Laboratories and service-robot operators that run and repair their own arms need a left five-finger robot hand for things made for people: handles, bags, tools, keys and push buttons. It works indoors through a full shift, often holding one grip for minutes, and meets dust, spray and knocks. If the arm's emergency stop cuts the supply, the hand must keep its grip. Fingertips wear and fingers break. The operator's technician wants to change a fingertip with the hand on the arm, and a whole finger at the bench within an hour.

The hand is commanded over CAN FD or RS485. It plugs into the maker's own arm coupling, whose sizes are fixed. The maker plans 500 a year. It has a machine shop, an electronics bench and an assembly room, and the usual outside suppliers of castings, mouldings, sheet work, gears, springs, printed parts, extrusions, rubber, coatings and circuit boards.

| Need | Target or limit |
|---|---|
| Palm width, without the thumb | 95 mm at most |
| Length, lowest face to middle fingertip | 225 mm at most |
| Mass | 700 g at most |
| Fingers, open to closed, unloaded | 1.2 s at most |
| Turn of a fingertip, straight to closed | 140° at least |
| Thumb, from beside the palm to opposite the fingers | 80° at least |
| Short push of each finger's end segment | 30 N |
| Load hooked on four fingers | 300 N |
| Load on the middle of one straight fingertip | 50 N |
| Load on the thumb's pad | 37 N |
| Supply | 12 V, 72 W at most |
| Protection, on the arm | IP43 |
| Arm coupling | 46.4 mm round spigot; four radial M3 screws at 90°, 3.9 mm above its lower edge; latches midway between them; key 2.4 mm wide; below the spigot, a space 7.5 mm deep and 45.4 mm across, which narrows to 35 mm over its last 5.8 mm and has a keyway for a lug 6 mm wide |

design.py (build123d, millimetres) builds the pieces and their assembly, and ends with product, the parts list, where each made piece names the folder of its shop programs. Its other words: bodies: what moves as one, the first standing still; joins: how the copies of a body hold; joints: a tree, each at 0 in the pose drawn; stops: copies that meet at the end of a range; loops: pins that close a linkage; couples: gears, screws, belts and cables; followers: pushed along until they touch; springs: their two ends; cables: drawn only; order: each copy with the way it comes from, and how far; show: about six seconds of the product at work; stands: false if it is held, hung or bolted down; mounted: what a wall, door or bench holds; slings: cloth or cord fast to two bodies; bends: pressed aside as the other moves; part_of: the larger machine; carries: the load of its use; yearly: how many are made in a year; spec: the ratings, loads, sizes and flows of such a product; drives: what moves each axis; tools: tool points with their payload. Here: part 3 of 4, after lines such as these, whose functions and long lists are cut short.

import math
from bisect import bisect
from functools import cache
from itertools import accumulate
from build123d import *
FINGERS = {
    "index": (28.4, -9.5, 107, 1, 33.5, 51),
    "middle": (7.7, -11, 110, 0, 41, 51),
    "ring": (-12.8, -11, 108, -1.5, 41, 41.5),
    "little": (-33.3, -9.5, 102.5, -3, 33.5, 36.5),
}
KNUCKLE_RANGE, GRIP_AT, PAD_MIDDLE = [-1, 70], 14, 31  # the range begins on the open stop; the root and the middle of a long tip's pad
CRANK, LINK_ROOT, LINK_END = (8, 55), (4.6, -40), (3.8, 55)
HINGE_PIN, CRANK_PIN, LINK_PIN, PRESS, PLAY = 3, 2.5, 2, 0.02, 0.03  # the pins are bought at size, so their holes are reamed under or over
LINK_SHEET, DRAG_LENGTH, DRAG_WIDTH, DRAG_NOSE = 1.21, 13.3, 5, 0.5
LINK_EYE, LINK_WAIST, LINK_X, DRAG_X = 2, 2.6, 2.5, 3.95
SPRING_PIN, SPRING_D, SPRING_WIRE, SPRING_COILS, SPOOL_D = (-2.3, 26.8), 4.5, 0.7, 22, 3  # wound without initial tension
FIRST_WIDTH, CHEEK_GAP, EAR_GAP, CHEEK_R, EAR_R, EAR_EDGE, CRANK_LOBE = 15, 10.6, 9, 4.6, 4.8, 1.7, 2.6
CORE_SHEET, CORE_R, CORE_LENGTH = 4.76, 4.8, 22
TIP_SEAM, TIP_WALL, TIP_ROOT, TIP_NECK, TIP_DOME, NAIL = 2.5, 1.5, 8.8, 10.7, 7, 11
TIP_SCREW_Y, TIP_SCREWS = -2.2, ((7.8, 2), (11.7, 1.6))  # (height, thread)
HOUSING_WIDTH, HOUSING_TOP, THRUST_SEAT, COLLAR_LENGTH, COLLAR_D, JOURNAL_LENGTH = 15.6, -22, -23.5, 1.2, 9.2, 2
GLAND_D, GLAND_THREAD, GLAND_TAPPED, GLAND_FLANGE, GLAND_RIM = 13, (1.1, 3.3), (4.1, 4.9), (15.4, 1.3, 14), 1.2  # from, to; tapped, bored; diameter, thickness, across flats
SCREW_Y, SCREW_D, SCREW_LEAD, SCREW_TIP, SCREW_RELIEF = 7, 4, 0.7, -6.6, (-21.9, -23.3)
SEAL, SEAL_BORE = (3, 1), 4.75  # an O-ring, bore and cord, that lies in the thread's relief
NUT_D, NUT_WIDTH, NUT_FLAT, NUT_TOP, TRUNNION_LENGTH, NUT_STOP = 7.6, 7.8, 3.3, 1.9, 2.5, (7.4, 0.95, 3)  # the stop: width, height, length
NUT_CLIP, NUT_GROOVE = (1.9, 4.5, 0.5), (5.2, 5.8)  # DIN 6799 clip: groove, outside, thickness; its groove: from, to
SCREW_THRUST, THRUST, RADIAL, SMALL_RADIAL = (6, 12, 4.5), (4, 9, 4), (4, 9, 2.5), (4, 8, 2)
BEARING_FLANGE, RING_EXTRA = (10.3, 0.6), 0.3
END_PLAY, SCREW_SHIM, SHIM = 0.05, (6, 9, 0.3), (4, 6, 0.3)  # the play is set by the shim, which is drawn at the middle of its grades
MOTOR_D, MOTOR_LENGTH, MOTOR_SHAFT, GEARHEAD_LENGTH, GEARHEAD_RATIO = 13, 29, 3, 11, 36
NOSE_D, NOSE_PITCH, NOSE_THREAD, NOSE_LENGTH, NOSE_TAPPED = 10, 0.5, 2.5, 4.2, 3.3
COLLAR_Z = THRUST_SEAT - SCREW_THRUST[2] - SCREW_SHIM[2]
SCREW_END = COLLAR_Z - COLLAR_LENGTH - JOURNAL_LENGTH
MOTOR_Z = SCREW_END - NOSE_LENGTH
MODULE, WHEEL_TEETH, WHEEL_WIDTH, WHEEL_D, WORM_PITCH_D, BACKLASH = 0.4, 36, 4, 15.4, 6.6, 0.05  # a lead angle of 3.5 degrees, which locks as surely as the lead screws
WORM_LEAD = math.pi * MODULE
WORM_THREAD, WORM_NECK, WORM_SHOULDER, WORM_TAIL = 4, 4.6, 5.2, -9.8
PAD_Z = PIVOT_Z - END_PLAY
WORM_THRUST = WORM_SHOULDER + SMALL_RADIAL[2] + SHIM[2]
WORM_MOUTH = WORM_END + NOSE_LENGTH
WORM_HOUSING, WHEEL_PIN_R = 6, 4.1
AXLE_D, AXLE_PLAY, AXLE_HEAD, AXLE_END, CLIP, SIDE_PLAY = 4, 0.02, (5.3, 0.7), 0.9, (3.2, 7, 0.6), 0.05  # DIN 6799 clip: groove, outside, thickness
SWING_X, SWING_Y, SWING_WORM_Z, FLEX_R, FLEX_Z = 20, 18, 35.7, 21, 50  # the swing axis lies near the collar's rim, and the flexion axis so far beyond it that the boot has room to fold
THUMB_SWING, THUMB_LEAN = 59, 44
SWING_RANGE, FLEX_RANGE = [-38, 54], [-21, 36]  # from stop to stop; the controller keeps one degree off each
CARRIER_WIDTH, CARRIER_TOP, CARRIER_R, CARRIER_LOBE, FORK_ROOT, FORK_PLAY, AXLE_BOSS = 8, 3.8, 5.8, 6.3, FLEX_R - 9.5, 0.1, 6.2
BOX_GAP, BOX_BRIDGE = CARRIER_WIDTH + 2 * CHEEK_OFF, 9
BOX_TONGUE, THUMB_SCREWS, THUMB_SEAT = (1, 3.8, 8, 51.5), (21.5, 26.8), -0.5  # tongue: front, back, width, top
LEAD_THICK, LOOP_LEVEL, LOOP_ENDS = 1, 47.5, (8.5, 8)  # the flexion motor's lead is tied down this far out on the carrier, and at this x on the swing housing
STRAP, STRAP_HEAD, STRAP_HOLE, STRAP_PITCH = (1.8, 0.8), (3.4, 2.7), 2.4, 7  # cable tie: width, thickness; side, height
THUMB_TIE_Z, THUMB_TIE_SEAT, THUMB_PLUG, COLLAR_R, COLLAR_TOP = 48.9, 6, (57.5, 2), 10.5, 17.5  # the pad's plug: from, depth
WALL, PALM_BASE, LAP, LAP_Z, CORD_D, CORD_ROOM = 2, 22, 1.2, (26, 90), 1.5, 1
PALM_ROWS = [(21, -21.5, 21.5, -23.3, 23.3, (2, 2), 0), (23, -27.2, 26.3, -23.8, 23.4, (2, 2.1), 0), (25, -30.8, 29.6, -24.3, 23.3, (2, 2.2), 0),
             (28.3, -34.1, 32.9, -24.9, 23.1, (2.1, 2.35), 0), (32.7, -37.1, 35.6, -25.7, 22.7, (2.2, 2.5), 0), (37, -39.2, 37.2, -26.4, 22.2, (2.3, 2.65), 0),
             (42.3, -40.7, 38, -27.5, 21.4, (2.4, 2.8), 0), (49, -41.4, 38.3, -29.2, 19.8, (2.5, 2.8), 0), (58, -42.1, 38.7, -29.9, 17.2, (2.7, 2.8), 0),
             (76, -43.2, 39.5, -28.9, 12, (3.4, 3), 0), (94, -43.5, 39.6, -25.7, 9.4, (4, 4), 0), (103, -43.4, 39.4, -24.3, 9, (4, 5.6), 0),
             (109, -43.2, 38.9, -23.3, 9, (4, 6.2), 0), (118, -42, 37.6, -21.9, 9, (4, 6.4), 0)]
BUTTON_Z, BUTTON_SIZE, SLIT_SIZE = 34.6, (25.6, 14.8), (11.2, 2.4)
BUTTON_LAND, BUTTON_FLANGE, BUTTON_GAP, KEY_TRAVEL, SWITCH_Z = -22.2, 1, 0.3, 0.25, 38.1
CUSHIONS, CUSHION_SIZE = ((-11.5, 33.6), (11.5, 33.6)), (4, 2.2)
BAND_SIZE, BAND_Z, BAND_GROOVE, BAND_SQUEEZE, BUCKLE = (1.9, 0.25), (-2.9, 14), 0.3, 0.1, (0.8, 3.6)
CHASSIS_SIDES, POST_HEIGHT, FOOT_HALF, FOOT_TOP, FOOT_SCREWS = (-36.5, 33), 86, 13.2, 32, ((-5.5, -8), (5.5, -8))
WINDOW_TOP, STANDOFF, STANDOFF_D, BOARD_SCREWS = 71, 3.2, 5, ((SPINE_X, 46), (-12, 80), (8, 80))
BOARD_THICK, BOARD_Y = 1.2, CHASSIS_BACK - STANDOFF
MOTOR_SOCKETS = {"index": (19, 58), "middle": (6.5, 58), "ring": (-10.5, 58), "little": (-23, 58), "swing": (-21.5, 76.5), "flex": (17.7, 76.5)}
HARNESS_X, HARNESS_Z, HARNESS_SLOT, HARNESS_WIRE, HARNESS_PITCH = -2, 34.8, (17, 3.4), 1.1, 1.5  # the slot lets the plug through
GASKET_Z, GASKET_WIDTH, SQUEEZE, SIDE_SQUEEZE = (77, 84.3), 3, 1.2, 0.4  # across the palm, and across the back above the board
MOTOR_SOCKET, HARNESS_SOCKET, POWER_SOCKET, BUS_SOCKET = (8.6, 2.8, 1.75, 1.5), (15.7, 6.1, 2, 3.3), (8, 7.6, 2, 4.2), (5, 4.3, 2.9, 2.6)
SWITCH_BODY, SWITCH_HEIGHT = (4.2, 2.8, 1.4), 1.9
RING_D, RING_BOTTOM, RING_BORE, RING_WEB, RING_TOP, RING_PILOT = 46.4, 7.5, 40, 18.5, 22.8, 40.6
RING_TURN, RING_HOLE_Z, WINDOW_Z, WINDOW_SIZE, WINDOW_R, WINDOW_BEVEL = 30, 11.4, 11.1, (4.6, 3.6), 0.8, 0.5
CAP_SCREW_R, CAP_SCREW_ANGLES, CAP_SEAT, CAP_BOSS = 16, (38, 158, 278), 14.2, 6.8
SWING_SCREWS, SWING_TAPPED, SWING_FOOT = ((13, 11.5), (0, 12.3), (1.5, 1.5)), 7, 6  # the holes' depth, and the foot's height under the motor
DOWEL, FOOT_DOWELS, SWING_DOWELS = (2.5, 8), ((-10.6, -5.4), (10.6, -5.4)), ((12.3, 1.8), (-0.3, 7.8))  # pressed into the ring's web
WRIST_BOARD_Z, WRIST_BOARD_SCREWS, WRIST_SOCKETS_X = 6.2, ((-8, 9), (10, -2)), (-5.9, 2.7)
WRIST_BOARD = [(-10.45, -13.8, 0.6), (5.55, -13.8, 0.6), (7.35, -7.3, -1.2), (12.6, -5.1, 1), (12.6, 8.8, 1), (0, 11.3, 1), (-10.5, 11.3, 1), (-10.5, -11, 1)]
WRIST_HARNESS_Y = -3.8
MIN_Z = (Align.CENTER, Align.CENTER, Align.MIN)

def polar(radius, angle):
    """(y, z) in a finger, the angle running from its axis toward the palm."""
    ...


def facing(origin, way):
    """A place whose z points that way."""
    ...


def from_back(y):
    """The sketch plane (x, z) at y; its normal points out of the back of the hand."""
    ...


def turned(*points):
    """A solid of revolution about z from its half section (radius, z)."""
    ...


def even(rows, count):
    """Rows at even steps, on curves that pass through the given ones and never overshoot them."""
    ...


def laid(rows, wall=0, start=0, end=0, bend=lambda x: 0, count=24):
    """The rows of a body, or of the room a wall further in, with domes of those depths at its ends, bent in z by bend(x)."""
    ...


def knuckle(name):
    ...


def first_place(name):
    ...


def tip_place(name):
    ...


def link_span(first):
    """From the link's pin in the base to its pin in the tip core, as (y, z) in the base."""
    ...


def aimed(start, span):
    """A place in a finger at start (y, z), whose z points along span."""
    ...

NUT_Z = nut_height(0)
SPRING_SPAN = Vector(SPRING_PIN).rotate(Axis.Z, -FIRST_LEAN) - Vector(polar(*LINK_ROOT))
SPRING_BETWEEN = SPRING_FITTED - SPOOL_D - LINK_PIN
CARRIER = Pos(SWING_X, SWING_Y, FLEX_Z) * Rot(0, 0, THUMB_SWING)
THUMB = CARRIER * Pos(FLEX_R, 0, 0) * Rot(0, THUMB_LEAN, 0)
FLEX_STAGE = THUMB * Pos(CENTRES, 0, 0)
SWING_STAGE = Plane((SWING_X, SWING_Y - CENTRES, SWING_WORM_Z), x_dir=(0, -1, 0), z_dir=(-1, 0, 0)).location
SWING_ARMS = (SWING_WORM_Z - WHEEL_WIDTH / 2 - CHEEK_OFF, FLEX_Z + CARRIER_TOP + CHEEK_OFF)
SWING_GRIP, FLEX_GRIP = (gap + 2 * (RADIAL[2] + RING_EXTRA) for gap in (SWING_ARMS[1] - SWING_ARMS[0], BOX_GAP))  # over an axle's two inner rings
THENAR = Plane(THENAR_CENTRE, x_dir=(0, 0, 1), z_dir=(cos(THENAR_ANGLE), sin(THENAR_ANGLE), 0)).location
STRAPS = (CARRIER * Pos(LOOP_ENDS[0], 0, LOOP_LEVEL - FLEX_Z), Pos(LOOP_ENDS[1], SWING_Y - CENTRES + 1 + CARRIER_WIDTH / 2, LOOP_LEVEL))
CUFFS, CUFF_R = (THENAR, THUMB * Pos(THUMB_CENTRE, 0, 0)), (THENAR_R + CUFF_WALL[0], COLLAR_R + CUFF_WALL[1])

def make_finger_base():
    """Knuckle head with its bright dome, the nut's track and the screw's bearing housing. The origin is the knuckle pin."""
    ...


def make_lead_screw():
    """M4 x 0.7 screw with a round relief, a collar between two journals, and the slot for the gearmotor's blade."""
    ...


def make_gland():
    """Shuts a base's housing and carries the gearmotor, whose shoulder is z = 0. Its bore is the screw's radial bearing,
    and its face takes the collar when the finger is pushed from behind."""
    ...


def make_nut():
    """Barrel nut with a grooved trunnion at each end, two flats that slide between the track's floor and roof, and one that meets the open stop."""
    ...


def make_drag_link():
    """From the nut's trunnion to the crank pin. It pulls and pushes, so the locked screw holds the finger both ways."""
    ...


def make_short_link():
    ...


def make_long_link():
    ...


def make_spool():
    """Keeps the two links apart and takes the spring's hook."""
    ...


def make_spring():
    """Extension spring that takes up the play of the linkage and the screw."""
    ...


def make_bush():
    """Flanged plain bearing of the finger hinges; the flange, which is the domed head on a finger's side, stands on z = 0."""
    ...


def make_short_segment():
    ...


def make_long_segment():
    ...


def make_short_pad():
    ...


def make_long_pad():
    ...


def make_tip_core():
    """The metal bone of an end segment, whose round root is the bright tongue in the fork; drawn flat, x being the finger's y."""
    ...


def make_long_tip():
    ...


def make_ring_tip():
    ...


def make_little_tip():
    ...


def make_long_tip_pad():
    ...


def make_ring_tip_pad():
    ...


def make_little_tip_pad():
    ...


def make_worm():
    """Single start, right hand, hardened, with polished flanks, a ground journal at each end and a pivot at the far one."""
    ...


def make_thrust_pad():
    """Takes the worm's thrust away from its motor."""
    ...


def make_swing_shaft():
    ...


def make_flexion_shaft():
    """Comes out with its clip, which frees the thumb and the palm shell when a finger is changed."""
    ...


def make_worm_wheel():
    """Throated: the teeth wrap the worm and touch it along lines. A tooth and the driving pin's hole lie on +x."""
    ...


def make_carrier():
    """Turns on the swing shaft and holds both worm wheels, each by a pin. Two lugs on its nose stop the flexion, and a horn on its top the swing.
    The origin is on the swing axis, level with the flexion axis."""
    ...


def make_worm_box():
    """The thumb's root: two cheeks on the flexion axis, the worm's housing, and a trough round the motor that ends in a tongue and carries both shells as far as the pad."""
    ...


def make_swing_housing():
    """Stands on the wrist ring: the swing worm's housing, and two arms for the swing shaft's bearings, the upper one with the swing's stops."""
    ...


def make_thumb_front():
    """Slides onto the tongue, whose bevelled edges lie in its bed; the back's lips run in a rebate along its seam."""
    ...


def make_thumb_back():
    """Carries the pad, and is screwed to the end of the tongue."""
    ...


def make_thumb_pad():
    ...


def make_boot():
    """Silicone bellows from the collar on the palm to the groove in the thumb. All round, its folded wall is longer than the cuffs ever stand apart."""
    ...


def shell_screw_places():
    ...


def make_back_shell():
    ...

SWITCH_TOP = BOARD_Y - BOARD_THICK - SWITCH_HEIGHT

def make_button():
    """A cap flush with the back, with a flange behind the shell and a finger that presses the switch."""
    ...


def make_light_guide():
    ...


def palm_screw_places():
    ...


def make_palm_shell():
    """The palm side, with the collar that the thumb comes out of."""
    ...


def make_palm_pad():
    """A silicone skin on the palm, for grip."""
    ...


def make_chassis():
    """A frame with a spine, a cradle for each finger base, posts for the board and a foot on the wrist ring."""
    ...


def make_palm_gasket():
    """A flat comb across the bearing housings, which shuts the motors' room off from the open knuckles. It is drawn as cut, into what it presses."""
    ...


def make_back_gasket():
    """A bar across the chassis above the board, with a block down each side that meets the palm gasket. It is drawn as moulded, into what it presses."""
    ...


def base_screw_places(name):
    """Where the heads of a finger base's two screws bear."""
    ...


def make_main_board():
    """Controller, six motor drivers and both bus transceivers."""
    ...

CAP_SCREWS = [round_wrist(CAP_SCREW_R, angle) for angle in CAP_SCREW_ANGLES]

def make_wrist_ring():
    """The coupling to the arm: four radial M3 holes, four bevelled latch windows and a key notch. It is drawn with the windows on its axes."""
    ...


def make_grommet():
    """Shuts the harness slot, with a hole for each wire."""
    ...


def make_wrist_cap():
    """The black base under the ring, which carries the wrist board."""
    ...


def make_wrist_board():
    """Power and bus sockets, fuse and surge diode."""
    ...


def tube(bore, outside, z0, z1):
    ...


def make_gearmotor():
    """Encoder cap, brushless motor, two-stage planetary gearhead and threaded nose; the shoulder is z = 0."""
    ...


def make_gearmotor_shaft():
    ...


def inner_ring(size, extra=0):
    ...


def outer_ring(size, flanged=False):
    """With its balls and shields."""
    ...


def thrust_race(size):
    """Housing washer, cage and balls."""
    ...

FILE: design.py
def thrust_washer(size):
    bore, outside, width = size
    with BuildPart() as washer:
        add(tube(bore, outside - 0.2, 0, 0.3 * width))
    return washer.part


def dowel(d, length):
    """From z = 0 up."""
    with BuildPart() as pin:
        Cylinder(d / 2, length, align=MIN_Z)
        chamfer(pin.edges().filter_by(GeomType.CIRCLE), d / 10)
    return pin.part


@cache
def make_seal():
    bore, cord = SEAL
    with BuildPart() as ring:
        Torus((bore + cord) / 2, cord / 2)
    return ring.part


def e_clip(size):
    """DIN 6799, open toward -x."""
    groove, outside, thick = size
    with BuildPart() as clip:
        add(tube(groove, outside, 0, thick))
        Box(outside, 0.8 * groove, 2, align=(Align.MAX, Align.CENTER, Align.CENTER), mode=Mode.SUBTRACT)
    return clip.part


def band_clamp(cuff):
    """Drawn tight, into the cuff that it squeezes; its buckle lies on +y."""
    (width, thick), r = BAND_SIZE, cuff - BAND_GROOVE - BAND_SQUEEZE
    with BuildPart() as band:
        add(tube(2 * r, 2 * (r + thick), 0, width))
        with Locations((0, r, 0)):
            Box(*BUCKLE[::-1], width, align=(Align.CENTER, Align.MIN, Align.MIN))
    return band.part


@cache
def make_cable_tie():
    """Drawn tight through its two holes, with the lead under it on -y and its head on +y."""
    (width, thick), (side, height) = STRAP, STRAP_HEAD
    across, high = CARRIER_WIDTH + LEAD_THICK, STRAP_PITCH - math.sqrt(STRAP_HOLE ** 2 - width ** 2)
    with BuildPart() as tie:
        with BuildSketch(Plane.YZ):
            with Locations((-LEAD_THICK / 2, 0)):
                RectangleRounded(across + 2 * thick, high + 2 * thick, thick)
                Rectangle(across, high, mode=Mode.SUBTRACT)
        extrude(amount=width / 2, both=True)
        with Locations((0, CARRIER_WIDTH / 2, high / 2 + 0.4)):
            Box(side, height, side, align=(Align.CENTER, Align.MIN, Align.CENTER))
    return tie.part


def screw(d, length, head, height, crown, socket=0, point=0):
    """A head on z = 0, rounded by crown, with a hexagon socket or a cross recess; the shank points to -z."""
    tip = [(0, -length), (0.2, -length), (d / 2, point - length)] if point else [(0, -length), (0.38 * d, -length), (d / 2, 0.12 * d - length)]
    with BuildPart() as part:
        add(turned(*tip, (d / 2, 0), (head / 2, 0), (head / 2, height), (0, height)))
        fillet(part.edges().filter_by(GeomType.CIRCLE).group_by(Axis.Z)[-1], crown)
        with BuildSketch(Plane.XY.offset(height)):
            if socket:
                RegularPolygon(socket / 2, 6, major_radius=False)
            else:
                Rectangle(0.5 * head, 0.12 * head)
                Rectangle(0.12 * head, 0.5 * head)
        extrude(amount=-0.55 * height, mode=Mode.SUBTRACT)
    return part.part


def cap_screw(d, length):
    """ISO 4762."""
    head, socket = {2: (3.8, 1.5), 2.5: (4.5, 2), 3: (5.5, 2.5)}[d]
    return screw(d, length, head, d, d / 10, socket)


def pan_screw(d, length):
    """ISO 7045."""
    return screw(d, length, 2 * d, round(0.8 * d, 1), d / 2)


def tapping_screw(length):
    return screw(2.2, length, 4.2, 1.8, 0.9, point=1.7)


def socket(size):
    """A keyed wire-to-board socket on z = 0, its mouth toward -y."""
    width, depth, height, mouth = size
    with BuildPart() as part:
        with Locations((0, -mouth, 0)):
            Box(width, depth, height, align=(Align.CENTER, Align.MIN, Align.MIN))
        with Locations((0, -mouth, 0.3)):
            Box(width - 1.6, depth - 1.3, height - 0.6, align=(Align.CENTER, Align.MIN, Align.MIN), mode=Mode.SUBTRACT)
            Box(width - 0.6, depth - 1.3, 0.5, align=(Align.CENTER, Align.MIN, Align.MIN), mode=Mode.SUBTRACT)
    return part.part


def plug(size):
    width, depth, height, mouth = size
    with BuildPart() as part:
        with Locations((0, -mouth, 0.3)):
            Box(width - 1.56, depth - 1.3, height - 0.56, align=(Align.CENTER, Align.MIN, Align.MIN))
            Box(width - 0.6, depth - 1.3, 0.5, align=(Align.CENTER, Align.MIN, Align.MIN))
        with Locations((0, -mouth, 0.1)):
            Box(width - 1.6, 2, height - 0.2, align=(Align.CENTER, Align.MAX, Align.MIN))
    return part.part


@cache
def make_switch():
    with BuildPart() as case:
        Box(*SWITCH_BODY, align=MIN_Z)
        with Locations((0, 0, 0.5)):
            Cylinder(0.83, 2, align=MIN_Z, mode=Mode.SUBTRACT)
    return case.part


@cache
def make_switch_key():
    with BuildPart() as key:
        Cylinder(0.8, SWITCH_HEIGHT - 0.5 - KEY_TRAVEL, align=MIN_Z)
    return key.part


def seam_cord(side):
    """Foam cord in the back shell's rebate along one edge, which the palm shell's lap squeezes by a third."""
    rows = [row for row in even(laid(PALM_ROWS, WALL / 2 + CORD_D / 2), 90) if LAP_Z[0] + 0.4 < row[0] < LAP_Z[1]]
    with BuildPart() as cord:
        with BuildLine() as path:
            Spline(*[(row[1 if side < 0 else 2] - side * 0.07, CORD_D / 2 - LAP - CORD_ROOM, row[0]) for row in rows])
        with BuildSketch(Plane(path.line @ 0, z_dir=path.line % 0)):
            Circle(CORD_D / 2)
        sweep(path=path.line)
    return cord.part


@cache
def make_cushion():
    """Foam dot that holds the button out against the shell."""
    d, height = CUSHION_SIZE
    with BuildPart() as dot:
        Cylinder(d / 2, height, align=MIN_Z)
    return dot.part


# ================================================================ Assembly
def across(place, y, z, length):
    """For a pin of that length, centred across a finger at (y, z)."""
    return place * facing((-length / 2, y, z), (1, 0, 0))


def on_screw(name, z):
    return knuckle(name) * Pos(0, SCREW_Y, z)


def flat_link(name, start, span, x):
    """For a link that is drawn flat along its x, with its first face at that x of the finger."""
    return knuckle(name) * aimed(start, span) * Plane((x, 0, 0), x_dir=(0, 0, 1), z_dir=(1, 0, 0)).location


def link_places(names):
    return [flat_link(name, polar(*LINK_ROOT), link_span(FINGERS[name][4]), x) for name in names for x in (LINK_X, -LINK_X - LINK_SHEET)]


def stage_motor(stage):
    return stage * Pos(0, 0, WORM_MOUTH) * Rot(180, 0, 0)


def worm_turn(wheel, stage):
    """Turns a worm about its axis so that its thread enters the wheel's gaps."""
    toward = (wheel.inverse() * stage).position
    tooth = (stage.inverse() * wheel * Rot(0, 0, round(math.degrees(math.atan2(toward.Y, toward.X)) * WHEEL_TEETH / 360) * 360 / WHEEL_TEETH) * Pos(MODULE * WHEEL_TEETH / 2, 0, 0)).position
    return Rot(0, 0, 180 - 360 * tooth.Z / WORM_LEAD)


DRAG_SPAN = Vector(polar(*CRANK)) - Vector(SCREW_Y, NUT_Z)
SHORT, LONG = ("index", "little"), ("middle", "ring")
SWING_WHEEL = CARRIER * Pos(0, 0, SWING_WORM_Z - FLEX_Z)
FLEX_WHEEL = CARRIER * Plane((FLEX_R, 0, 0), x_dir=(-1, 0, 0), z_dir=(0, 1, 0)).location

STAGES = (SWING_STAGE, FLEX_STAGE)
WORMS = [stage * worm_turn(wheel, stage) for wheel, stage in zip((SWING_WHEEL, FLEX_WHEEL), STAGES)]
MOTORS = [on_screw(name, MOTOR_Z) for name in FINGERS] + [stage_motor(stage) for stage in STAGES]
WORM_BEARINGS = [stage * Pos(0, 0, z) for stage in STAGES for z in (-WORM_SHOULDER - SMALL_RADIAL[2], WORM_SHOULDER)]
AXLE_BEARINGS = [facing((SWING_X, SWING_Y, z + way * RADIAL[2]), (0, 0, -way)) for z, way in zip(SWING_ARMS, (-1, 1))]
AXLE_BEARINGS += [THUMB * facing((0, way * (BOX_GAP / 2 + RADIAL[2]), 0), (0, -way, 0)) for way in (-1, 1)]
SWING_AXLE = Pos(SWING_X, SWING_Y, (sum(SWING_ARMS) + SWING_GRIP) / 2) * Rot(0, 0, THUMB_SWING)
FLEX_AXLE = CARRIER * Plane((FLEX_R, -FLEX_GRIP / 2, 0), x_dir=(0, 0, -1), z_dir=(0, -1, 0)).location
MAIN_PLACE, WRIST_PLACE, UNDER = from_back(BOARD_Y).location, Pos(0, 0, WRIST_BOARD_Z), Rot(0, 180, 0)
MOTOR_PORTS = [MAIN_PLACE * Pos(*at, BOARD_THICK) for at in MOTOR_SOCKETS.values()]
HARNESS_PORTS = [MAIN_PLACE * Pos(HARNESS_X, HARNESS_Z) * UNDER, WRIST_PLACE * Pos(HARNESS_X, WRIST_HARNESS_Y, BOARD_THICK) * Rot(0, 0, 180)]
ARM_PORTS = [(x, WRIST_BOARD[0][1] + 0.1 + size[3]) for x, size in zip(WRIST_SOCKETS_X, (POWER_SOCKET, BUS_SOCKET))]
SWITCH_PLACE = MAIN_PLACE * Pos(0, SWITCH_Z, BOARD_THICK)

if __name__ == "__main__":
    hinge_pin, crank_pin, root_pin, link_pin, spring_pin = dowel(HINGE_PIN, 16), dowel(CRANK_PIN, 14), dowel(LINK_PIN, 10), dowel(LINK_PIN, 8), dowel(LINK_PIN, 14)
    wheel_pin, ring_dowel, shaft_clip, nut_clip = dowel(LINK_PIN + 2 * PRESS, 8), dowel(*DOWEL), e_clip(CLIP), e_clip(NUT_CLIP)
    screw_shim, shim = (tube(bore, outside, 0, thick) for bore, outside, thick in (SCREW_SHIM, SHIM))
    screw_thrust, worm_thrust = ((thrust_race(size), thrust_washer(size)) for size in (SCREW_THRUST, THRUST))
    tip_screws = [pan_screw(d, 5) for _, d in TIP_SCREWS]
    base_screw, board_screw, thumb_screw = screw(2.5, 6, 4.7, 1.4, 1.1, 1.5), pan_screw(2, 5), pan_screw(2, 4)
    shell_screw, foot_screw, wrist_screw, tie_screw, cap_board_screw = cap_screw(2, 8), cap_screw(3, 10), cap_screw(2.5, 8), tapping_screw(22), tapping_screw(6)
    small, flanged = (inner_ring(SMALL_RADIAL), outer_ring(SMALL_RADIAL)), (inner_ring(RADIAL, RING_EXTRA), outer_ring(RADIAL, True))
    motor_port, harness_port = (socket(MOTOR_SOCKET), plug(MOTOR_SOCKET)), (socket(HARNESS_SOCKET), plug(HARNESS_SOCKET))
    assembly = Compound(children=[
        Rot(0, 0, RING_TURN) * make_wrist_ring(),  # Wrist ring-1
        Pos() * make_wrist_cap(),  # Wrist cap-1
        Pos() * make_chassis(),  # Chassis-1
        Pos() * make_back_shell(),  # Back shell-1
        Pos() * make_palm_shell(),  # Palm shell-1
        Pos() * make_palm_pad(),  # Palm pad-1
        Pos(0, 0, GASKET_Z[0]) * make_palm_gasket(),  # Palm gasket-1
        Pos() * make_back_gasket(),  # Back gasket-1
        Pos() * seam_cord(1),  # Thumb side seal-1
        Pos() * seam_cord(-1),  # Little finger side seal-1
        Pos() * make_grommet(),  # Harness grommet-1
        Pos() * make_button(),  # Button-1
        Pos() * make_light_guide(),  # Light guide-1
        *[knuckle(name) * make_finger_base() for name in FINGERS],  # Finger base
        *[on_screw(name, 0) * make_lead_screw() for name in FINGERS],  # Lead screw
        *[on_screw(name, NUT_Z) * make_nut() for name in FINGERS],  # Drive nut
        *[on_screw(name, NUT_Z) * Plane.YZ.offset(side * sum(NUT_GROOVE) / 2 - NUT_CLIP[2] / 2).location * nut_clip for name in FINGERS for side in (1, -1)],  # Nut clip
        *[on_screw(name, MOTOR_Z) * make_gland() for name in FINGERS],  # Screw gland
        *[flat_link(name, (SCREW_Y, NUT_Z), DRAG_SPAN, x) * make_drag_link() for name in FINGERS for x in (DRAG_X, -DRAG_X - LINK_SHEET)],  # Drag link
        *[place * make_short_link() for place in link_places(SHORT)],  # Short coupling link
        *[place * make_long_link() for place in link_places(LONG)],  # Long coupling link
        *[across(knuckle(name), *polar(*LINK_ROOT), 0) * make_spool() for name in FINGERS],  # Spring spool
        *[knuckle(name) * aimed(polar(*LINK_ROOT), SPRING_SPAN) * Pos(0, 0, SPOOL_D / 2) * make_spring() for name in FINGERS],  # Finger spring
        *[first_place(name) * make_short_segment() for name in SHORT],  # Short first segment
        *[first_place(name) * make_long_segment() for name in LONG],  # Long first segment
        *[first_place(name) * make_short_pad() for name in SHORT],  # Short segment pad
        *[first_place(name) * make_long_pad() for name in LONG],  # Long segment pad
        *[first_place(name) * facing((side * FIRST_WIDTH / 2, 0, z), (side, 0, 0)) * make_bush() for name in FINGERS for side in (1, -1) for z in (0, FINGERS[name][4])],  # Bush
        *[tip_place(name) * Plane.YZ.offset(-CORE_SHEET / 2).location * make_tip_core() for name in FINGERS],  # Tip core
        *[tip_place(name) * make_long_tip() for name in ("index", "middle")],  # Long tip cover
        tip_place("ring") * make_ring_tip(),  # Ring tip cover-1
        tip_place("little") * make_little_tip(),  # Little tip cover-1
        *[tip_place(name) * make_long_tip_pad() for name in ("index", "middle")],  # Long tip pad
        tip_place("ring") * make_ring_tip_pad(),  # Ring tip pad-1
        tip_place("little") * make_little_tip_pad(),  # Little tip pad-1
        *[across(knuckle(name), 0, 0, 16) * hinge_pin for name in FINGERS],  # Knuckle pin
        *[across(tip_place(name), 0, 0, 16) * hinge_pin for name in FINGERS],  # Middle pin
        *[across(knuckle(name), *polar(*CRANK), 14) * crank_pin for name in FINGERS],  # Crank pin
        *[across(knuckle(name), *polar(*LINK_ROOT), 10) * root_pin for name in FINGERS],  # Root pin
        *[across(tip_place(name), *polar(*LINK_END), 8) * link_pin for name in FINGERS],  # Link pin
        *[across(first_place(name), *SPRING_PIN, 14) * spring_pin for name in FINGERS],  # Spring pin
        *[tip_place(name) * facing((side * TIP_NECK / 2, TIP_SCREW_Y, TIP_SCREWS[0][0]), (side, 0, 0)) * tip_screws[0] for name in FINGERS for side in (1, -1)],  # Lower tip screw
        *[tip_place(name) * facing((side * TIP_NECK / 2, TIP_SCREW_Y, TIP_SCREWS[1][0]), (side, 0, 0)) * tip_screws[1] for name in FINGERS for side in (1, -1)],  # Upper tip screw
        *[place * base_screw for name in FINGERS for place in base_screw_places(name)],  # Base screw
        *[on_screw(name, sum(SCREW_RELIEF) / 2) * make_seal() for name in FINGERS],  # Screw seal
        *[on_screw(name, THRUST_SEAT - SCREW_THRUST[2]) * screw_thrust[0] for name in FINGERS],  # Screw bearing race
        *[on_screw(name, THRUST_SEAT - SCREW_THRUST[2]) * screw_thrust[1] for name in FINGERS],  # Screw bearing washer
        *[on_screw(name, COLLAR_Z) * screw_shim for name in FINGERS],  # Screw shim
        *[stage * Pos(0, 0, WORM_THRUST) * worm_thrust[0] for stage in STAGES],  # Thrust bearing race
        *[stage * Pos(0, 0, WORM_THRUST) * worm_thrust[1] for stage in STAGES],  # Thrust bearing washer
        *[place * make_gearmotor() for place in MOTORS[:4]],  # Finger gearmotor
        *[place * make_gearmotor_shaft() for place in MOTORS[:4]],  # Finger gearmotor shaft
        *[place * make_gearmotor() for place in MOTORS[4:]],  # Thumb gearmotor
        *[stage_motor(worm) * make_gearmotor_shaft() for worm in WORMS],  # Thumb gearmotor shaft
        Pos() * make_swing_housing(),  # Swing housing-1
        CARRIER * make_carrier(),  # Thumb carrier-1
        THUMB * make_worm_box(),  # Worm box-1
        *[place * make_worm() for place in WORMS],  # Worm
        *[place * make_worm_wheel() for place in (SWING_WHEEL, FLEX_WHEEL)],  # Worm wheel
        *[place * Pos(WHEEL_PIN_R, 0, z) * wheel_pin for place, z in ((SWING_WHEEL, -WHEEL_WIDTH / 2), (FLEX_WHEEL, -CARRIER_WIDTH / 2))],  # Wheel pin
        SWING_AXLE * make_swing_shaft(),  # Swing shaft-1
        FLEX_AXLE * make_flexion_shaft(),  # Flexion shaft-1
        *[place * Pos(0, 0, -grip - CLIP[2] - SIDE_PLAY / 2) * shaft_clip for place, grip in ((SWING_AXLE, SWING_GRIP), (FLEX_AXLE, FLEX_GRIP))],  # Shaft clip
        *[stage * Pos(0, 0, PAD_Z) * make_thrust_pad() for stage in STAGES],  # Thrust pad
        *[stage * Pos(0, 0, WORM_THRUST - SHIM[2]) * shim for stage in STAGES],  # Worm shim
        *[place * small[0] for place in WORM_BEARINGS],  # Worm bearing inner ring
        *[place * small[1] for place in WORM_BEARINGS],  # Worm bearing outer ring
        *[place * flanged[0] for place in AXLE_BEARINGS],  # Axle bearing inner ring
        *[place * flanged[1] for place in AXLE_BEARINGS],  # Axle bearing outer ring
        *[place * make_cable_tie() for place in STRAPS],  # Cable tie
        THUMB * make_thumb_front(),  # Thumb front-1
        THUMB * make_thumb_back(),  # Thumb back-1
        THUMB * make_thumb_pad(),  # Thumb pad-1
        Pos() * make_boot(),  # Thumb boot-1
        CUFFS[0] * Pos(0, 0, BAND_Z[0]) * Rot(0, 0, 180) * band_clamp(CUFF_R[0]),  # Palm boot clamp-1
        CUFFS[1] * Pos(0, 0, BAND_Z[1]) * band_clamp(CUFF_R[1]),  # Thumb boot clamp-1
        *[THUMB * facing((THUMB_SEAT, 0, z), (-1, 0, 0)) * thumb_screw for z in THUMB_SCREWS],  # Thumb screw
        THUMB * facing((THUMB_TIE_SEAT, 0, THUMB_TIE_Z), (1, 0, 0)) * cap_screw(2.5, 5),  # Thumb tie screw-1
        MAIN_PLACE * make_main_board(),  # Main board-1
        WRIST_PLACE * make_wrist_board(),  # Wrist board-1
        *[place * motor_port[0] for place in MOTOR_PORTS],  # Motor socket
        *[place * motor_port[1] for place in MOTOR_PORTS],  # Motor plug
        *[place * harness_port[0] for place in HARNESS_PORTS],  # Harness socket
        *[place * harness_port[1] for place in HARNESS_PORTS],  # Harness plug
        WRIST_PLACE * Pos(*ARM_PORTS[0]) * UNDER * socket(POWER_SOCKET),  # Power socket-1
        WRIST_PLACE * Pos(*ARM_PORTS[1]) * UNDER * socket(BUS_SOCKET),  # Bus socket-1
        SWITCH_PLACE * make_switch(),  # Switch-1
        SWITCH_PLACE * Pos(0, 0, 0.5 + KEY_TRAVEL) * make_switch_key(),  # Switch key-1
        *[MAIN_PLACE * Pos(*at, BOARD_THICK) * make_cushion() for at in CUSHIONS],  # Button cushion
        *[MAIN_PLACE * Pos(*at, BOARD_THICK) * board_screw for at in BOARD_SCREWS],  # Board screw
        *[WRIST_PLACE * Pos(*at, BOARD_THICK) * cap_board_screw for at in WRIST_BOARD_SCREWS],  # Wrist board screw
        *[place * shell_screw for place in shell_screw_places()],  # Shell screw
        *[place * tie_screw for place in palm_screw_places()[:2]],  # Tie screw
        palm_screw_places()[2] * cap_screw(2, 6),  # Heel screw-1
        *[Pos(*at, RING_WEB) * ring_dowel for at in FOOT_DOWELS + SWING_DOWELS],  # Ring dowel
        *[facing((*at, RING_WEB), (0, 0, -1)) * foot_screw for at in FOOT_SCREWS],  # Foot screw
        *[facing((*at, RING_WEB), (0, 0, -1)) * wrist_screw for at in SWING_SCREWS],  # Swing housing screw
        *[facing((*at, CAP_SEAT), (0, 0, -1)) * wrist_screw for at in CAP_SCREWS],  # Cap screw
    ])


# ================================================================ The product
def at(place, *point):
    return [round(v, 4) for v in (place * Pos(*point)).position]


def way(place, *direction):
    return [round(v, 6) for v in (place * Pos(*direction)).position - place.position]


def thread(male, d, pitch, start, end):
    return {"male": male, "d": d, "pitch": pitch, "from": list(start), "to": list(end)}


def made(folder, material, finish, **more):
    return {"folder": folder, "material": material, "finish": finish, **more}


def bought(name, material, finish, grams, **more):
    return {"bought": name, "material": material, "finish": finish, "grams": grams, **more}


def put(copies, place=Pos(), direction=None, travel=30):
    return {"put": copies, "from": way(place, *direction), "travel": travel} if direction else {"put": copies}


def numbered(piece, *numbers):
    return [f"{piece}-{k}" for k in numbers]


def rings(bearing, *numbers):
    return numbered(f"{bearing} inner ring", *numbers) + numbered(f"{bearing} outer ring", *numbers)


SHELL_PAINT, METAL_GREY, RUBBER_GREY = "#474c4e paint", "#44484b aluminium", "#4b4b4a plastic"
MOTOR = f"brushless DC servo motor {MOTOR_D} mm 12 V 6 W 29000 rpm with {GEARHEAD_RATIO}:1 planetary gearhead"
NOSE = [thread(True, NOSE_D, NOSE_PITCH, (0, 0, 0), (0, 0, NOSE_THREAD))]
SCREW_BEARING, THRUST_NAME = "thrust ball bearing F6-12M 6 x 12 x 4.5", "thrust ball bearing F4-9M 4 x 9 x 4"
WORM_BEARING, AXLE_BEARING = "open ball bearing 4 x 8 x 2", "flanged ball bearing 4 x 9 x 2.5 with extended inner ring"
SWITCH_NAME, SEAM_CORDS = "tactile switch 4.2 x 2.8, 32 V 50 mA", ["Thumb side seal-1", "Little finger side seal-1"]
pieces = {
    "Wrist ring": made("wrist_ring", "aluminium 6061-T6", "aluminium"),
    "Wrist cap": made("wrist_cap", "PA6-GF30", "#232425 plastic"),
    "Chassis": made("chassis", "aluminium 7075-T6", "aluminium"),
    "Back shell": made("back_shell", "PC-ABS", SHELL_PAINT),
    "Palm shell": made("palm_shell", "PC-ABS", SHELL_PAINT),
    "Palm pad": made("palm_pad", "silicone", RUBBER_GREY),
    "Palm gasket": made("palm_gasket", "rubber EPDM", RUBBER_GREY),
    "Back gasket": made("back_gasket", "rubber EPDM", RUBBER_GREY),
    "Harness grommet": made("grommet", "rubber EPDM", RUBBER_GREY),
    "Button": made("button", "PC-ABS", SHELL_PAINT),
    "Light guide": made("light_guide", "PC", "clear"),
    "Finger base": made("finger_base", "aluminium 7075-T6", "aluminium"),
    "Lead screw": made("lead_screw", "stainless steel 303", "stainless steel", threads=[thread(True, SCREW_D, SCREW_LEAD, (0, 0, SCREW_TIP), (0, 0, SCREW_RELIEF[0]))]),
    "Drive nut": made("drive_nut", "phosphor bronze", "bronze", threads=[thread(False, SCREW_D, SCREW_LEAD, (0, 0, NUT_TOP), (0, 0, -NUT_D / 2))]),
    "Screw gland": made("gland", "phosphor bronze", "bronze", threads=[thread(True, GLAND_D, NOSE_PITCH, *((0, 0, GLAND_FLANGE[1] + z) for z in GLAND_THREAD))]),
    "Drag link": made("drag_link", "stainless spring steel 301", "stainless steel"),
    "Short coupling link": made("short_link", "stainless spring steel 301", "stainless steel"),
    "Long coupling link": made("long_link", "stainless spring steel 301", "stainless steel"),
    "Spring spool": made("spool", "brass C360", "brass"),
    "Finger spring": made("spring", "stainless steel 304", "stainless steel"),
    "Short first segment": made("short_segment", "aluminium 7075-T6", METAL_GREY),
    "Long first segment": made("long_segment", "aluminium 7075-T6", METAL_GREY),
    "Short segment pad": made("short_pad", "silicone", RUBBER_GREY),
    "Long segment pad": made("long_pad", "silicone", RUBBER_GREY),
    "Bush": made("bush", "phosphor bronze", "bronze"),
    "Tip core": made("tip_core", "aluminium 7075-T6", "aluminium"),
    "Long tip cover": made("long_tip", "PC-ABS", SHELL_PAINT),
    "Ring tip cover": made("ring_tip", "PC-ABS", SHELL_PAINT),
    "Little tip cover": made("little_tip", "PC-ABS", SHELL_PAINT),
    "Long tip pad": made("long_tip_pad", "rubber NBR", RUBBER_GREY),
    "Ring tip pad": made("ring_tip_pad", "rubber NBR", RUBBER_GREY),
    "Little tip pad": made("little_tip_pad", "rubber NBR", RUBBER_GREY),
    "Swing housing": made("swing_housing", "aluminium 7075-T6", "aluminium"),
    "Thumb carrier": made("carrier", "stainless steel 303", "stainless steel"),
    "Worm box": made("worm_box", "aluminium 7075-T6", "aluminium"),
    "Worm": made("worm", "case-hardening steel 16MnCr5", "steel"),
    "Worm wheel": made("worm_wheel", "phosphor bronze", "bronze"),
    "Thrust pad": made("thrust_pad", "phosphor bronze", "bronze"),
    "Swing shaft": made("swing_shaft", "stainless steel 303", "stainless steel"),
    "Flexion shaft": made("flexion_shaft", "stainless steel 303", "stainless steel"),
    "Thumb front": made("thumb_front", "PC-ABS", SHELL_PAINT),
    "Thumb back": made("thumb_back", "PC-ABS", SHELL_PAINT),
    "Thumb pad": made("thumb_pad", "rubber NBR", RUBBER_GREY),
    "Thumb boot": made("boot", "silicone", "#2b2c2e plastic"),
    "Main board": made("main_board", "FR4", "green plastic"),
    "Wrist board": made("wrist_board", "FR4", "green plastic"),
    "Finger gearmotor": bought(MOTOR, "steel", "blackened steel", 23, threads=NOSE),
    "Finger gearmotor shaft": bought(MOTOR, "steel", "steel", 0.5),
    "Thumb gearmotor": bought(MOTOR, "steel", "blackened steel", 23, threads=NOSE),
    "Thumb gearmotor shaft": bought(MOTOR, "steel", "steel", 0.5),
    "Thrust bearing race": bought(THRUST_NAME, "steel", "steel", 0.8),
    "Thrust bearing washer": bought(THRUST_NAME, "steel", "steel", 0.4),
    "Screw bearing race": bought(SCREW_BEARING, "steel", "steel", 1.4),
    "Screw bearing washer": bought(SCREW_BEARING, "steel", "steel", 0.8),
    "Worm bearing inner ring": bought(WORM_BEARING, "steel", "steel", 0.1),
    "Worm bearing outer ring": bought(WORM_BEARING, "steel", "steel", 0.3),
    "Axle bearing inner ring": bought(AXLE_BEARING, "steel", "steel", 0.2),
    "Axle bearing outer ring": bought(AXLE_BEARING, "steel", "steel", 0.6),
    "Motor socket": bought("Hirose socket DF52-8S-0.8H, 8-way, 1.5 A", "PA6", "black plastic", 0.1),
    "Motor plug": bought("Hirose plug DF52-8P-0.8C, 8-way, 1.5 A", "PA6", "white plastic", 0.05),
    "Harness socket": bought("Molex Pico-Lock socket 504050-0891, 8-way, 3 A", "PA6", "black plastic", 0.3),
    "Harness plug": bought("Molex Pico-Lock plug 504051-0801, 8-way, 3 A", "PA6", "black plastic", 0.2),
    "Power socket": bought("Molex Pico-Lock socket 205338-0002, 2-way, 6.5 A", "PA6", "light grey plastic", 0.2),
    "Bus socket": bought("JST SH socket SM03B-SRSS-TB, 3-way, 1 A", "PA6", "white plastic", 0.1),
    "Switch": bought(SWITCH_NAME, "PA6", "steel", 0.05),
    "Switch key": bought(SWITCH_NAME, "PA6", "black plastic", 0.01),
    "Thumb side seal": bought("EPDM foam cord 1.5, 66 long", "foam", "black plastic", 0.06),
    "Little finger side seal": bought("EPDM foam cord 1.5, 66 long", "foam", "black plastic", 0.06),
    "Button cushion": bought("self-adhesive urethane foam dot 4 x 2.2", "foam", "black plastic", 0.01),
    "Wheel pin": bought("coiled spring pin ISO 8748 2 x 8", "spring steel", "blackened steel", 0.15),
    **{f"{end} boot clamp": bought(f"stainless band clamp {BAND_SIZE[0]} x {BAND_SIZE[1]} with buckle, black", "stainless steel 304", "blackened steel", grams, flexible=True) for end, grams in (("Palm", 0.5), ("Thumb", 0.3))},
    "Cable tie": bought("nylon cable tie 1.8 x 71, cut short", "PA6", "black plastic", 0.07, flexible=True),
    "Screw shim": bought("shim washer 6 x 9, graded 0.1 to 0.5 in steps of 0.05", "spring steel", "steel", 0.08),
    "Worm shim": bought("shim washer 4 x 6, graded 0.1 to 0.5 in steps of 0.05", "spring steel", "steel", 0.04),
    "Screw seal": {"bought": "ORING 3x1", "material": "rubber NBR"},
    "Shaft clip": {"bought": "DIN6799 3.2"},
    "Nut clip": {"bought": "DIN6799 1.9"},
    "Ring dowel": {"bought": "ISO2338 2.5x8"},
    **{name: bought(f"hardened and ground stainless dowel pin ISO 8734 C {size}", "stainless steel 420", "stainless steel", grams) for name, size, grams in (
        ("Knuckle pin", "3 x 16", 0.87), ("Middle pin", "3 x 16", 0.87), ("Crank pin", "2.5 x 14", 0.53), ("Root pin", "2 x 10", 0.24), ("Link pin", "2 x 8", 0.19), ("Spring pin", "2 x 14", 0.34))},
    **{name: {"bought": size, "finish": "blackened steel"} for name, size in {
        "Lower tip screw": "ISO7045 M2x5", "Upper tip screw": "ISO7045 M1.6x5", "Base screw": "ISO7380 M2.5x6", "Thumb screw": "ISO7045 M2x4", "Thumb tie screw": "ISO4762 M2.5x5",
        "Board screw": "ISO7045 M2x5", "Wrist board screw": "TAPPING 2.2x6", "Shell screw": "ISO4762 M2x8", "Tie screw": "TAPPING 2.2x22", "Heel screw": "ISO4762 M2x6",
        "Foot screw": "ISO4762 M3x10", "Swing housing screw": "ISO4762 M2.5x8", "Cap screw": "ISO4762 M2.5x8"}.items()},
}

# A motor (6.5 ohm, 3.9 mN m/A, 29,000 rpm unloaded) gives 2.2 mN m rated and 5.8 mN m at its driver's limit of 1.5 A, which 12 V holds until it is 45 K warm; its gearhead passes 80%.
# Through the greased screw (29%), the crank's shortest arm of 6.4 and the pins (90%) that is 0.95 and 2.5 N m at a knuckle, which closes in 1 s when it runs free.
# That is 34 N at the root of the longest finger's pad and 17 N at its tip. Through a worm (31%) it is 0.71 N m at the thumb, whose peak the driver holds to 1 N m; unfolding the boot takes under 0.05.
# Screws and worms lock themselves, so a grip stays shut without current, and what presses from outside goes into them.
# 50 N on a straight finger is 830 N along its screw from the pad's middle, and 1120 N from its tip (700 MPa in the hardened hinge pins and links). From the palm side that stands on
#   the thrust bearing (1590 N static: safety 1.9 and 1.4), from behind on the gland's bronze face (35 MPa). Floor and roof take the nut's torque and side load, so the screw is not bent.
# A finger's links hold it both ways. Its spring only takes up their play: it pulls 7 N open, twice what the finger's weight asks, and 16 N closed (570 MPa in its coils, 1080 in its hooks).
# The bronze wheels bear 370 MPa along their lines of contact at rated torque and 440 at peak. 37 N on the locked thumb's pad is 650 MPa, and 123 MPa of shear in the teeth;
#   it bends the worm box's trough by 0.1 at the motor's end, where the gap is 0.4.
# Each screw and worm has 0.03 to 0.08 of end play: its stack is gauged, and its shim is picked to suit.
# The boot's cuffs stay 8.8 apart or more, and its folds stack 6; its wall is everywhere a sixth longer than the longest way that it has to span.
# Each axis homes at low current toward open, so that it lets go first: a finger with its nut on the base's stop, the thumb on the carrier's lug and horn.
# Machine screws, glands and the gearmotors' noses go in with threadlocker; silicone is bonded with silicone adhesive.
bodies, joins, joints, loops, couples, springs, stops, drives, tools, order = {"palm": []}, [], [], [], [], [], [], [], [], []

for i, name in enumerate(FINGERS, 1):
    size, k = ("Short", SHORT.index(name) + 1) if name in SHORT else ("Long", LONG.index(name) + 1)
    kind, t = {"ring": ("Ring", 1), "little": ("Little", 1)}.get(name, ("Long", i))
    one, pair = (lambda piece: f"{piece}-{i}"), (lambda piece: numbered(piece, 2 * i - 1, 2 * i))
    first, first_pad_copy, cover, soft_tip = f"{size} first segment-{k}", f"{size} segment pad-{k}", f"{kind} tip cover-{t}", f"{kind} tip pad-{t}"
    links, bushes = numbered(f"{size} coupling link", 2 * k - 1, 2 * k), numbered("Bush", *range(4 * i - 3, 4 * i + 1))
    side_screws = list(zip(pair("Lower tip screw"), pair("Upper tip screw")))
    base, middle, tip = knuckle(name), first_place(name), tip_place(name)
    axis, along = way(base, -1, 0, 0), way(base, 0, 0, 1)
    bodies |= {
        f"{name} first": [first, first_pad_copy, *bushes, one("Crank pin"), one("Spring pin"), one("Finger spring")],
        f"{name} tip": [one("Tip core"), cover, soft_tip, one("Middle pin"), one("Link pin"), *side_screws[0], *side_screws[1]],
        f"{name} links": [*links, one("Spring spool")],
        f"{name} drag links": pair("Drag link"),
        f"{name} nut": [one("Drive nut"), *pair("Nut clip")],
        f"{name} screw": [one("Lead screw"), one("Finger gearmotor shaft"), one("Screw bearing washer"), one("Screw shim"), one("Screw seal")],
    }
    joins += [[bush, first, "press"] for bush in bushes] + [[one(pin), first, "press"] for pin in ("Crank pin", "Spring pin")]
    joins += [[one(pin), one("Finger base"), "press"] for pin in ("Knuckle pin", "Root pin")] + [[one(pin), one("Tip core"), "press"] for pin in ("Middle pin", "Link pin")]
    joins += [[first_pad_copy, first, "glue"], [soft_tip, cover, "glue"]]
    joints += [
        {"name": f"{name} knuckle", "type": "hinge", "on": "palm", "moves": f"{name} first", "at": at(base, 0, 0, 0), "axis": axis, "range": KNUCKLE_RANGE},
        {"name": f"{name} middle joint", "type": "hinge", "on": f"{name} first", "moves": f"{name} tip", "at": at(tip, 0, 0, 0), "axis": axis},
        {"name": f"{name} links", "type": "hinge", "on": "palm", "moves": f"{name} links", "at": at(base, 0, *polar(*LINK_ROOT)), "axis": axis},
        {"name": f"{name} drag links", "type": "hinge", "on": f"{name} first", "moves": f"{name} drag links", "at": at(base, 0, *polar(*CRANK)), "axis": axis},
        {"name": f"{name} nut", "type": "slide", "on": "palm", "moves": f"{name} nut", "at": at(base, 0, SCREW_Y, NUT_Z), "axis": along},
        {"name": f"{name} screw", "type": "hinge", "on": "palm", "moves": f"{name} screw", "at": at(base, 0, SCREW_Y, SCREW_END), "axis": along},
    ]
    loops += [{"between": [f"{name} links", f"{name} tip"], "at": at(tip, 0, *polar(*LINK_END)), "axis": axis},
              {"between": [f"{name} drag links", f"{name} nut"], "at": at(base, 0, SCREW_Y, NUT_Z), "axis": axis}]
    couples.append({"follows": f"{name} screw", "drive": f"{name} nut", "ratio": -360 / SCREW_LEAD, "between": [one("Lead screw"), one("Drive nut")]})
    coil = base * aimed(polar(*LINK_ROOT), SPRING_SPAN)
    springs.append({"copy": one("Finger spring"), "from": [f"{name} links", at(coil, 0, 0, SPOOL_D / 2)], "to": [f"{name} first", at(coil, 0, 0, SPOOL_D / 2 + SPRING_BETWEEN)]})
    stops.append({"joint": f"{name} knuckle", "at": KNUCKLE_RANGE[0], "between": [one("Drive nut"), one("Finger base")]})
    drives.append({"joint": f"{name} knuckle", "by": [one("Finger gearmotor"), one("Finger gearmotor shaft")], "rated": 0.95, "peak": 2.5, "speed": 70})
    tools.append({"on": soft_tip, "at": at(tip, 0, 7, GRIP_AT), "payload_kg": 3})  # 30 N at the root of the pad: reached on peak current, then held by the screw
    down, left, right, palm_side, back_side = (0, 0, -1), (-1, 0, 0), (1, 0, 0), (0, 1, 0), (0, -1, 0)
    order += [
        {"group": f"{name} segment", "steps": [put([first]), put(bushes[:2], base, right, 6), put(bushes[2:], base, left, 6)]},
        {"group": f"{name} fingertip", "steps": [put([cover]), put([soft_tip], tip, palm_side, 8)]},
        {"group": f"{name} screw", "steps": [put([one("Lead screw")]), put([one("Screw shim")], base, (0, 0, 1), 24),  # of the grade that was gauged for this drive
                                             put([one("Screw bearing race"), one("Screw bearing washer")], base, (0, 0, 1), 24), put([one("Screw seal")], base, (0, 0, 1), 18)]},
        {"group": f"{name} finger", "steps": [
            put([one("Finger base")]),
            put([one("Drive nut")], base, right, 15),
            put([f"@{name} screw"], base, down, 34),
            put([one("Screw gland")], base, down, 10),  # tightened on its flange; the end play is then read at the screw's tip
            put([one("Finger gearmotor"), one("Finger gearmotor shaft")], base, down, 12),
            put(pair("Drag link")[:1], base, right, 5),
            put(pair("Drag link")[1:], base, left, 5),
            put(pair("Nut clip"), base, palm_side, 10),
            put([one("Spring spool")], base, (0, 0, 1), 12),
            put(links[:1], base, (0, 0, 1), 12),
            put(links[1:], base, (0, 0, 1), 12),
            put([one("Root pin")], base, right, 14),
            put([one("Tip core")], tip, (0, 0, 1), 15),
            put([one("Link pin")], base, right, 12),
            put([f"@{name} segment"], middle, back_side, 22),
            put([one(pin) for pin in ("Knuckle pin", "Middle pin", "Spring pin")], base, right, 20),
            put([one("Finger spring")], coil, palm_side, 14),  # hooked over the spool, then drawn onto its pin, through the open channel
            put([one("Crank pin")], base, right, 20),
            put([f"@{name} fingertip"], tip, (0, 0, 1), 28),
            put(list(side_screws[0]), base, right, 8),
            put(list(side_screws[1]), base, left, 8),
            put([first_pad_copy], middle, palm_side, 8)]},
    ]

bodies |= {
    "swing worm": ["Worm-1", "Thumb gearmotor shaft-1", "Thrust bearing washer-1", "Worm shim-1", *numbered("Worm bearing inner ring", 1, 2)],
    "thumb carrier": ["Thumb carrier-1", "Thumb boot-1", "Cable tie-1", "Swing shaft-1", "Flexion shaft-1", *numbered("Shaft clip", 1, 2), *numbered("Worm wheel", 1, 2), *numbered("Wheel pin", 1, 2),
                      *numbered("Axle bearing inner ring", 1, 2, 3, 4)],
    "thumb": ["Worm box-1", "Thumb gearmotor-2", "Thrust bearing race-2", "Thrust pad-2", *numbered("Worm bearing outer ring", 3, 4), *numbered("Axle bearing outer ring", 3, 4),
              "Thumb front-1", "Thumb back-1", "Thumb pad-1", "Thumb boot clamp-1", "Thumb tie screw-1", *numbered("Thumb screw", 1, 2)],
    "flexion worm": ["Worm-2", "Thumb gearmotor shaft-2", "Thrust bearing washer-2", "Worm shim-2", *numbered("Worm bearing inner ring", 3, 4)],
    "button": ["Button-1", "Light guide-1"],
    "switch key": ["Switch key-1"],
}
joins += [[f"Wheel pin-{k}", piece, "press"] for k in (1, 2) for piece in ("Thumb carrier-1", f"Worm wheel-{k}")]
joins += [[pin, "Wrist ring-1", "press"] for pin in numbered("Ring dowel", 1, 2, 3, 4)]
joins += [["Thumb pad-1", "Thumb back-1", "glue"], ["Palm pad-1", "Palm shell-1", "snap"], ["Light guide-1", "Button-1", "glue"]]
joins += [[f"{side} gasket-1", f"{side} shell-1", "glue"] for side in ("Palm", "Back")] + [[dot, "Main board-1", "glue"] for dot in numbered("Button cushion", 1, 2)]
joins += [["Palm boot clamp-1", "Thumb boot-1", "clamp"], ["Thumb boot clamp-1", "Thumb boot-1", "clamp"]]
joins += [["Cable tie-1", "Thumb carrier-1", "tie"], ["Cable tie-2", "Swing housing-1", "tie"]]
joins += [["Harness grommet-1", "Wrist ring-1", "press"], *[[cord, "Back shell-1", "glue"] for cord in SEAM_CORDS]]
joins += [[copy, "Main board-1", "solder"] for copy in (*numbered("Motor socket", *range(1, 7)), "Harness socket-1", "Switch-1")]
joins += [[copy, "Wrist board-1", "solder"] for copy in ("Harness socket-2", "Power socket-1", "Bus socket-1")]
joins += [[f"{port} plug-{k}", f"{port} socket-{k}", "press"] for port, count in (("Motor", 6), ("Harness", 2)) for k in range(1, count + 1)]  # plugged in and latched
joints += [
    {"name": "thumb swing", "type": "hinge", "on": "palm", "moves": "thumb carrier", "at": at(CARRIER, 0, 0, 0), "axis": [0, 0, 1], "range": SWING_RANGE},
    {"name": "thumb flexion", "type": "hinge", "on": "thumb carrier", "moves": "thumb", "at": at(THUMB, 0, 0, 0), "axis": way(THUMB, 0, -1, 0), "range": FLEX_RANGE},
    {"name": "swing worm", "type": "hinge", "on": "palm", "moves": "swing worm", "at": at(SWING_STAGE, 0, 0, 0), "axis": way(SWING_STAGE, 0, 0, 1)},
    {"name": "flexion worm", "type": "hinge", "on": "thumb", "moves": "flexion worm", "at": at(FLEX_STAGE, 0, 0, 0), "axis": way(FLEX_STAGE, 0, 0, 1)},
    {"name": "button", "type": "slide", "on": "palm", "moves": "button", "at": [0, BUTTON_LAND, BUTTON_Z], "axis": [0, 1, 0], "range": [0, BUTTON_GAP + KEY_TRAVEL]},
    {"name": "switch key", "type": "slide", "on": "palm", "moves": "switch key", "at": [0, SWITCH_TOP, SWITCH_Z], "axis": [0, 1, 0], "range": [0, KEY_TRAVEL]},
]
stops += [{"joint": joint, "at": end, "between": ["Thumb carrier-1", other]} for joint, ends, other in (("thumb swing", SWING_RANGE, "Swing housing-1"), ("thumb flexion", FLEX_RANGE, "Worm box-1")) for end in ends]
stops += [{"joint": "button", "at": 0, "between": ["Button-1", "Back shell-1"]}, {"joint": "switch key", "at": KEY_TRAVEL, "between": ["Switch key-1", "Switch-1"]}]
couples += [{"follows": "swing worm", "drive": "thumb swing", "ratio": WHEEL_TEETH, "between": ["Worm-1", "Worm wheel-1"]},
            {"follows": "flexion worm", "drive": "thumb flexion", "ratio": WHEEL_TEETH, "between": ["Worm-2", "Worm wheel-2"]}]
drives += [{"joint": "thumb swing", "by": ["Thumb gearmotor-1", "Thumb gearmotor shaft-1"], "rated": 0.71, "peak": 1, "speed": 107},
           {"joint": "thumb flexion", "by": ["Thumb gearmotor-2", "Thumb gearmotor shaft-2"], "rated": 0.71, "peak": 1, "speed": 70}]
tools += [{"on": "Thumb pad-1", "at": at(THUMB, -8, 0, 60), "payload_kg": 1.1},
          {"on": "Palm pad-1", "at": [0, 14.5, 72], "payload_kg": 30}]  # the middle of the grip; the 30 kg hang on the locked fingers, as under "carries"


def worm_steps(stage, k):
    """All goes in through the motor's thread. The race's depth under the mouth is gauged against the motor's nose, and the shim is picked to suit."""
    stack = ([f"Thrust pad-{k}"], rings("Worm bearing", 2 * k - 1), [f"Worm-{k}"], rings("Worm bearing", 2 * k), [f"Worm shim-{k}"], [f"Thrust bearing {part}-{k}" for part in ("race", "washer")],
             [f"Thumb gearmotor-{k}", f"Thumb gearmotor shaft-{k}"])
    return [put(copies, stage, (0, 0, 1), 62) for copies in stack]


def axle_steps(shaft, k, place):
    """With the carrier between the cheeks: a bearing from each side, the shaft, its clip."""
    return [*[put(rings("Axle bearing", n), AXLE_BEARINGS[n - 1], DOWN, 12) for n in (2 * k - 1, 2 * k)], put([shaft], place, UP, 32), put([f"Shaft clip-{k}"], place, (1, 0, 0), 14)]


UP, DOWN, PALM_SIDE, BACK_SIDE, HAND = (0, 0, 1), (0, 0, -1), (0, 1, 0), (0, -1, 0), Pos()
order += [
    {"group": "main board", "steps": [put(["Main board-1"]), put(["Harness socket-1"], HAND, PALM_SIDE, 8), put([*numbered("Motor socket", *range(1, 7)), "Switch-1", "Switch key-1"], HAND, BACK_SIDE, 8),
                                      put(numbered("Button cushion", 1, 2), HAND, BACK_SIDE, 8), put(["Harness plug-1"], HAND, DOWN, 10)]},
    {"group": "carrier", "steps": [put(["Thumb carrier-1"]), put(["Worm wheel-1"], HAND, DOWN, 8), put(["Wheel pin-1"], HAND, DOWN, 12),
                                   put(["Worm wheel-2"], CARRIER, (1, 0, 0), 20), put(["Wheel pin-2"], CARRIER, (0, 1, 0), 12)]},
    {"group": "swing drive", "steps": [put(["Swing housing-1"]), *worm_steps(SWING_STAGE, 1), put(["@carrier"], HAND, PALM_SIDE, 25), *axle_steps("Swing shaft-1", 1, SWING_AXLE)]},
    {"group": "flexion drive", "steps": [put(["Worm box-1"]), *worm_steps(FLEX_STAGE, 2)]},
    {"group": "wrist", "steps": [put(["Wrist ring-1"]), put(numbered("Ring dowel", 1, 2, 3, 4), HAND, UP, 10), put(["@swing drive"], HAND, UP, 10), put(numbered("Swing housing screw", 1, 2, 3), HAND, DOWN, 25)]},
    {"group": "wrist board", "steps": [put(["Wrist board-1"]), put(["Power socket-1", "Bus socket-1"], HAND, DOWN, 8), put(["Harness socket-2"], HAND, UP, 8)]},
    {"group": "wrist cap", "steps": [put(["Wrist cap-1"]), put(["@wrist board"], HAND, UP, 20), put(numbered("Wrist board screw", 1, 2), HAND, UP, 20),
                                     {"put": ["Harness plug-2"], "path": [[0, 5, 0], [0, 0, 15]]}]},  # with the cap held beside the ring, on the harness's loop
    {"group": "button", "steps": [put(["Button-1"]), put(["Light guide-1"], HAND, PALM_SIDE, 8)]},
    {"group": "back", "steps": [put(["Back shell-1"]), put(SEAM_CORDS, HAND, PALM_SIDE, 8), put(["Back gasket-1"], HAND, PALM_SIDE, 30), put(["@button"], HAND, PALM_SIDE, 30)]},
    {"group": "palm side", "steps": [put(["Palm shell-1"]), put(["Palm pad-1"], HAND, PALM_SIDE, 15), put(["Palm gasket-1"], HAND, BACK_SIDE, 20)]},
    put(["Chassis-1"]),
    *[step for i, name in enumerate(FINGERS, 1) for step in (put([f"@{name} finger"], HAND, PALM_SIDE, 30), put(numbered("Base screw", 2 * i - 1, 2 * i), HAND, BACK_SIDE, 12))],
    put(["@wrist"], HAND, DOWN, 45),
    put(numbered("Foot screw", 1, 2), HAND, DOWN, 25),
    {"put": ["@palm side"], "path": [[0, 13, 0], way(CARRIER, 35, 0, 0)]},
    put(["Heel screw-1"], HAND, PALM_SIDE, 35),
    put(["@flexion drive"], THUMB, (1, 0, 0.6), 30),
    *axle_steps("Flexion shaft-1", 2, FLEX_AXLE),
    {"put": numbered("Cable tie", 1, 2), "in_place": "tied"},  # the flexion motor's lead is drawn through both with the thumb swung in, and they are pulled tight through the collar
    put(["@main board"], HAND, BACK_SIDE, 12),  # with the harness on it, whose other plug goes down through the ring's slot first
    put(numbered("Board screw", 1, 2, 3), HAND, BACK_SIDE, 12),
    {"put": numbered("Motor plug", *range(1, 7)), "path": [[0, 0, -2.5], [0, -10, 0]]},  # in view, on the board's outer face
    put(["Harness grommet-1"], HAND, DOWN, 18),  # it was threaded on the wires before their plugs, and is drawn up them into the slot
    put(["@wrist cap"], HAND, DOWN, 20),
    put(numbered("Cap screw", 1, 2, 3), HAND, DOWN, 28),
    put(["@back"], HAND, BACK_SIDE, 30),
    put(numbered("Shell screw", 1, 2), HAND, BACK_SIDE, 18),
    put(numbered("Tie screw", 1, 2), HAND, PALM_SIDE, 35),
    {"put": ["Thumb boot-1"], "path": [way(THENAR, 0, 0, 2), way(THUMB, 0, 0, 70)]},
    put(["Thumb front-1"], THUMB, (0, 0, 1), 45),
    put(numbered("Thumb screw", 1, 2), THUMB, (-1, 0, 0), 6),
    put(["Thumb back-1"], THUMB, (0, 0, 1), 65),
    put(["Thumb tie screw-1"], THUMB, (1, 0, 0), 20),
    put(["Thumb pad-1"], THUMB, (-1, 0, 0), 15),
    {"put": ["Palm boot clamp-1", "Thumb boot clamp-1"], "in_place": "tied"},  # each is laid round its cuff and drawn tight with the banding tool
]
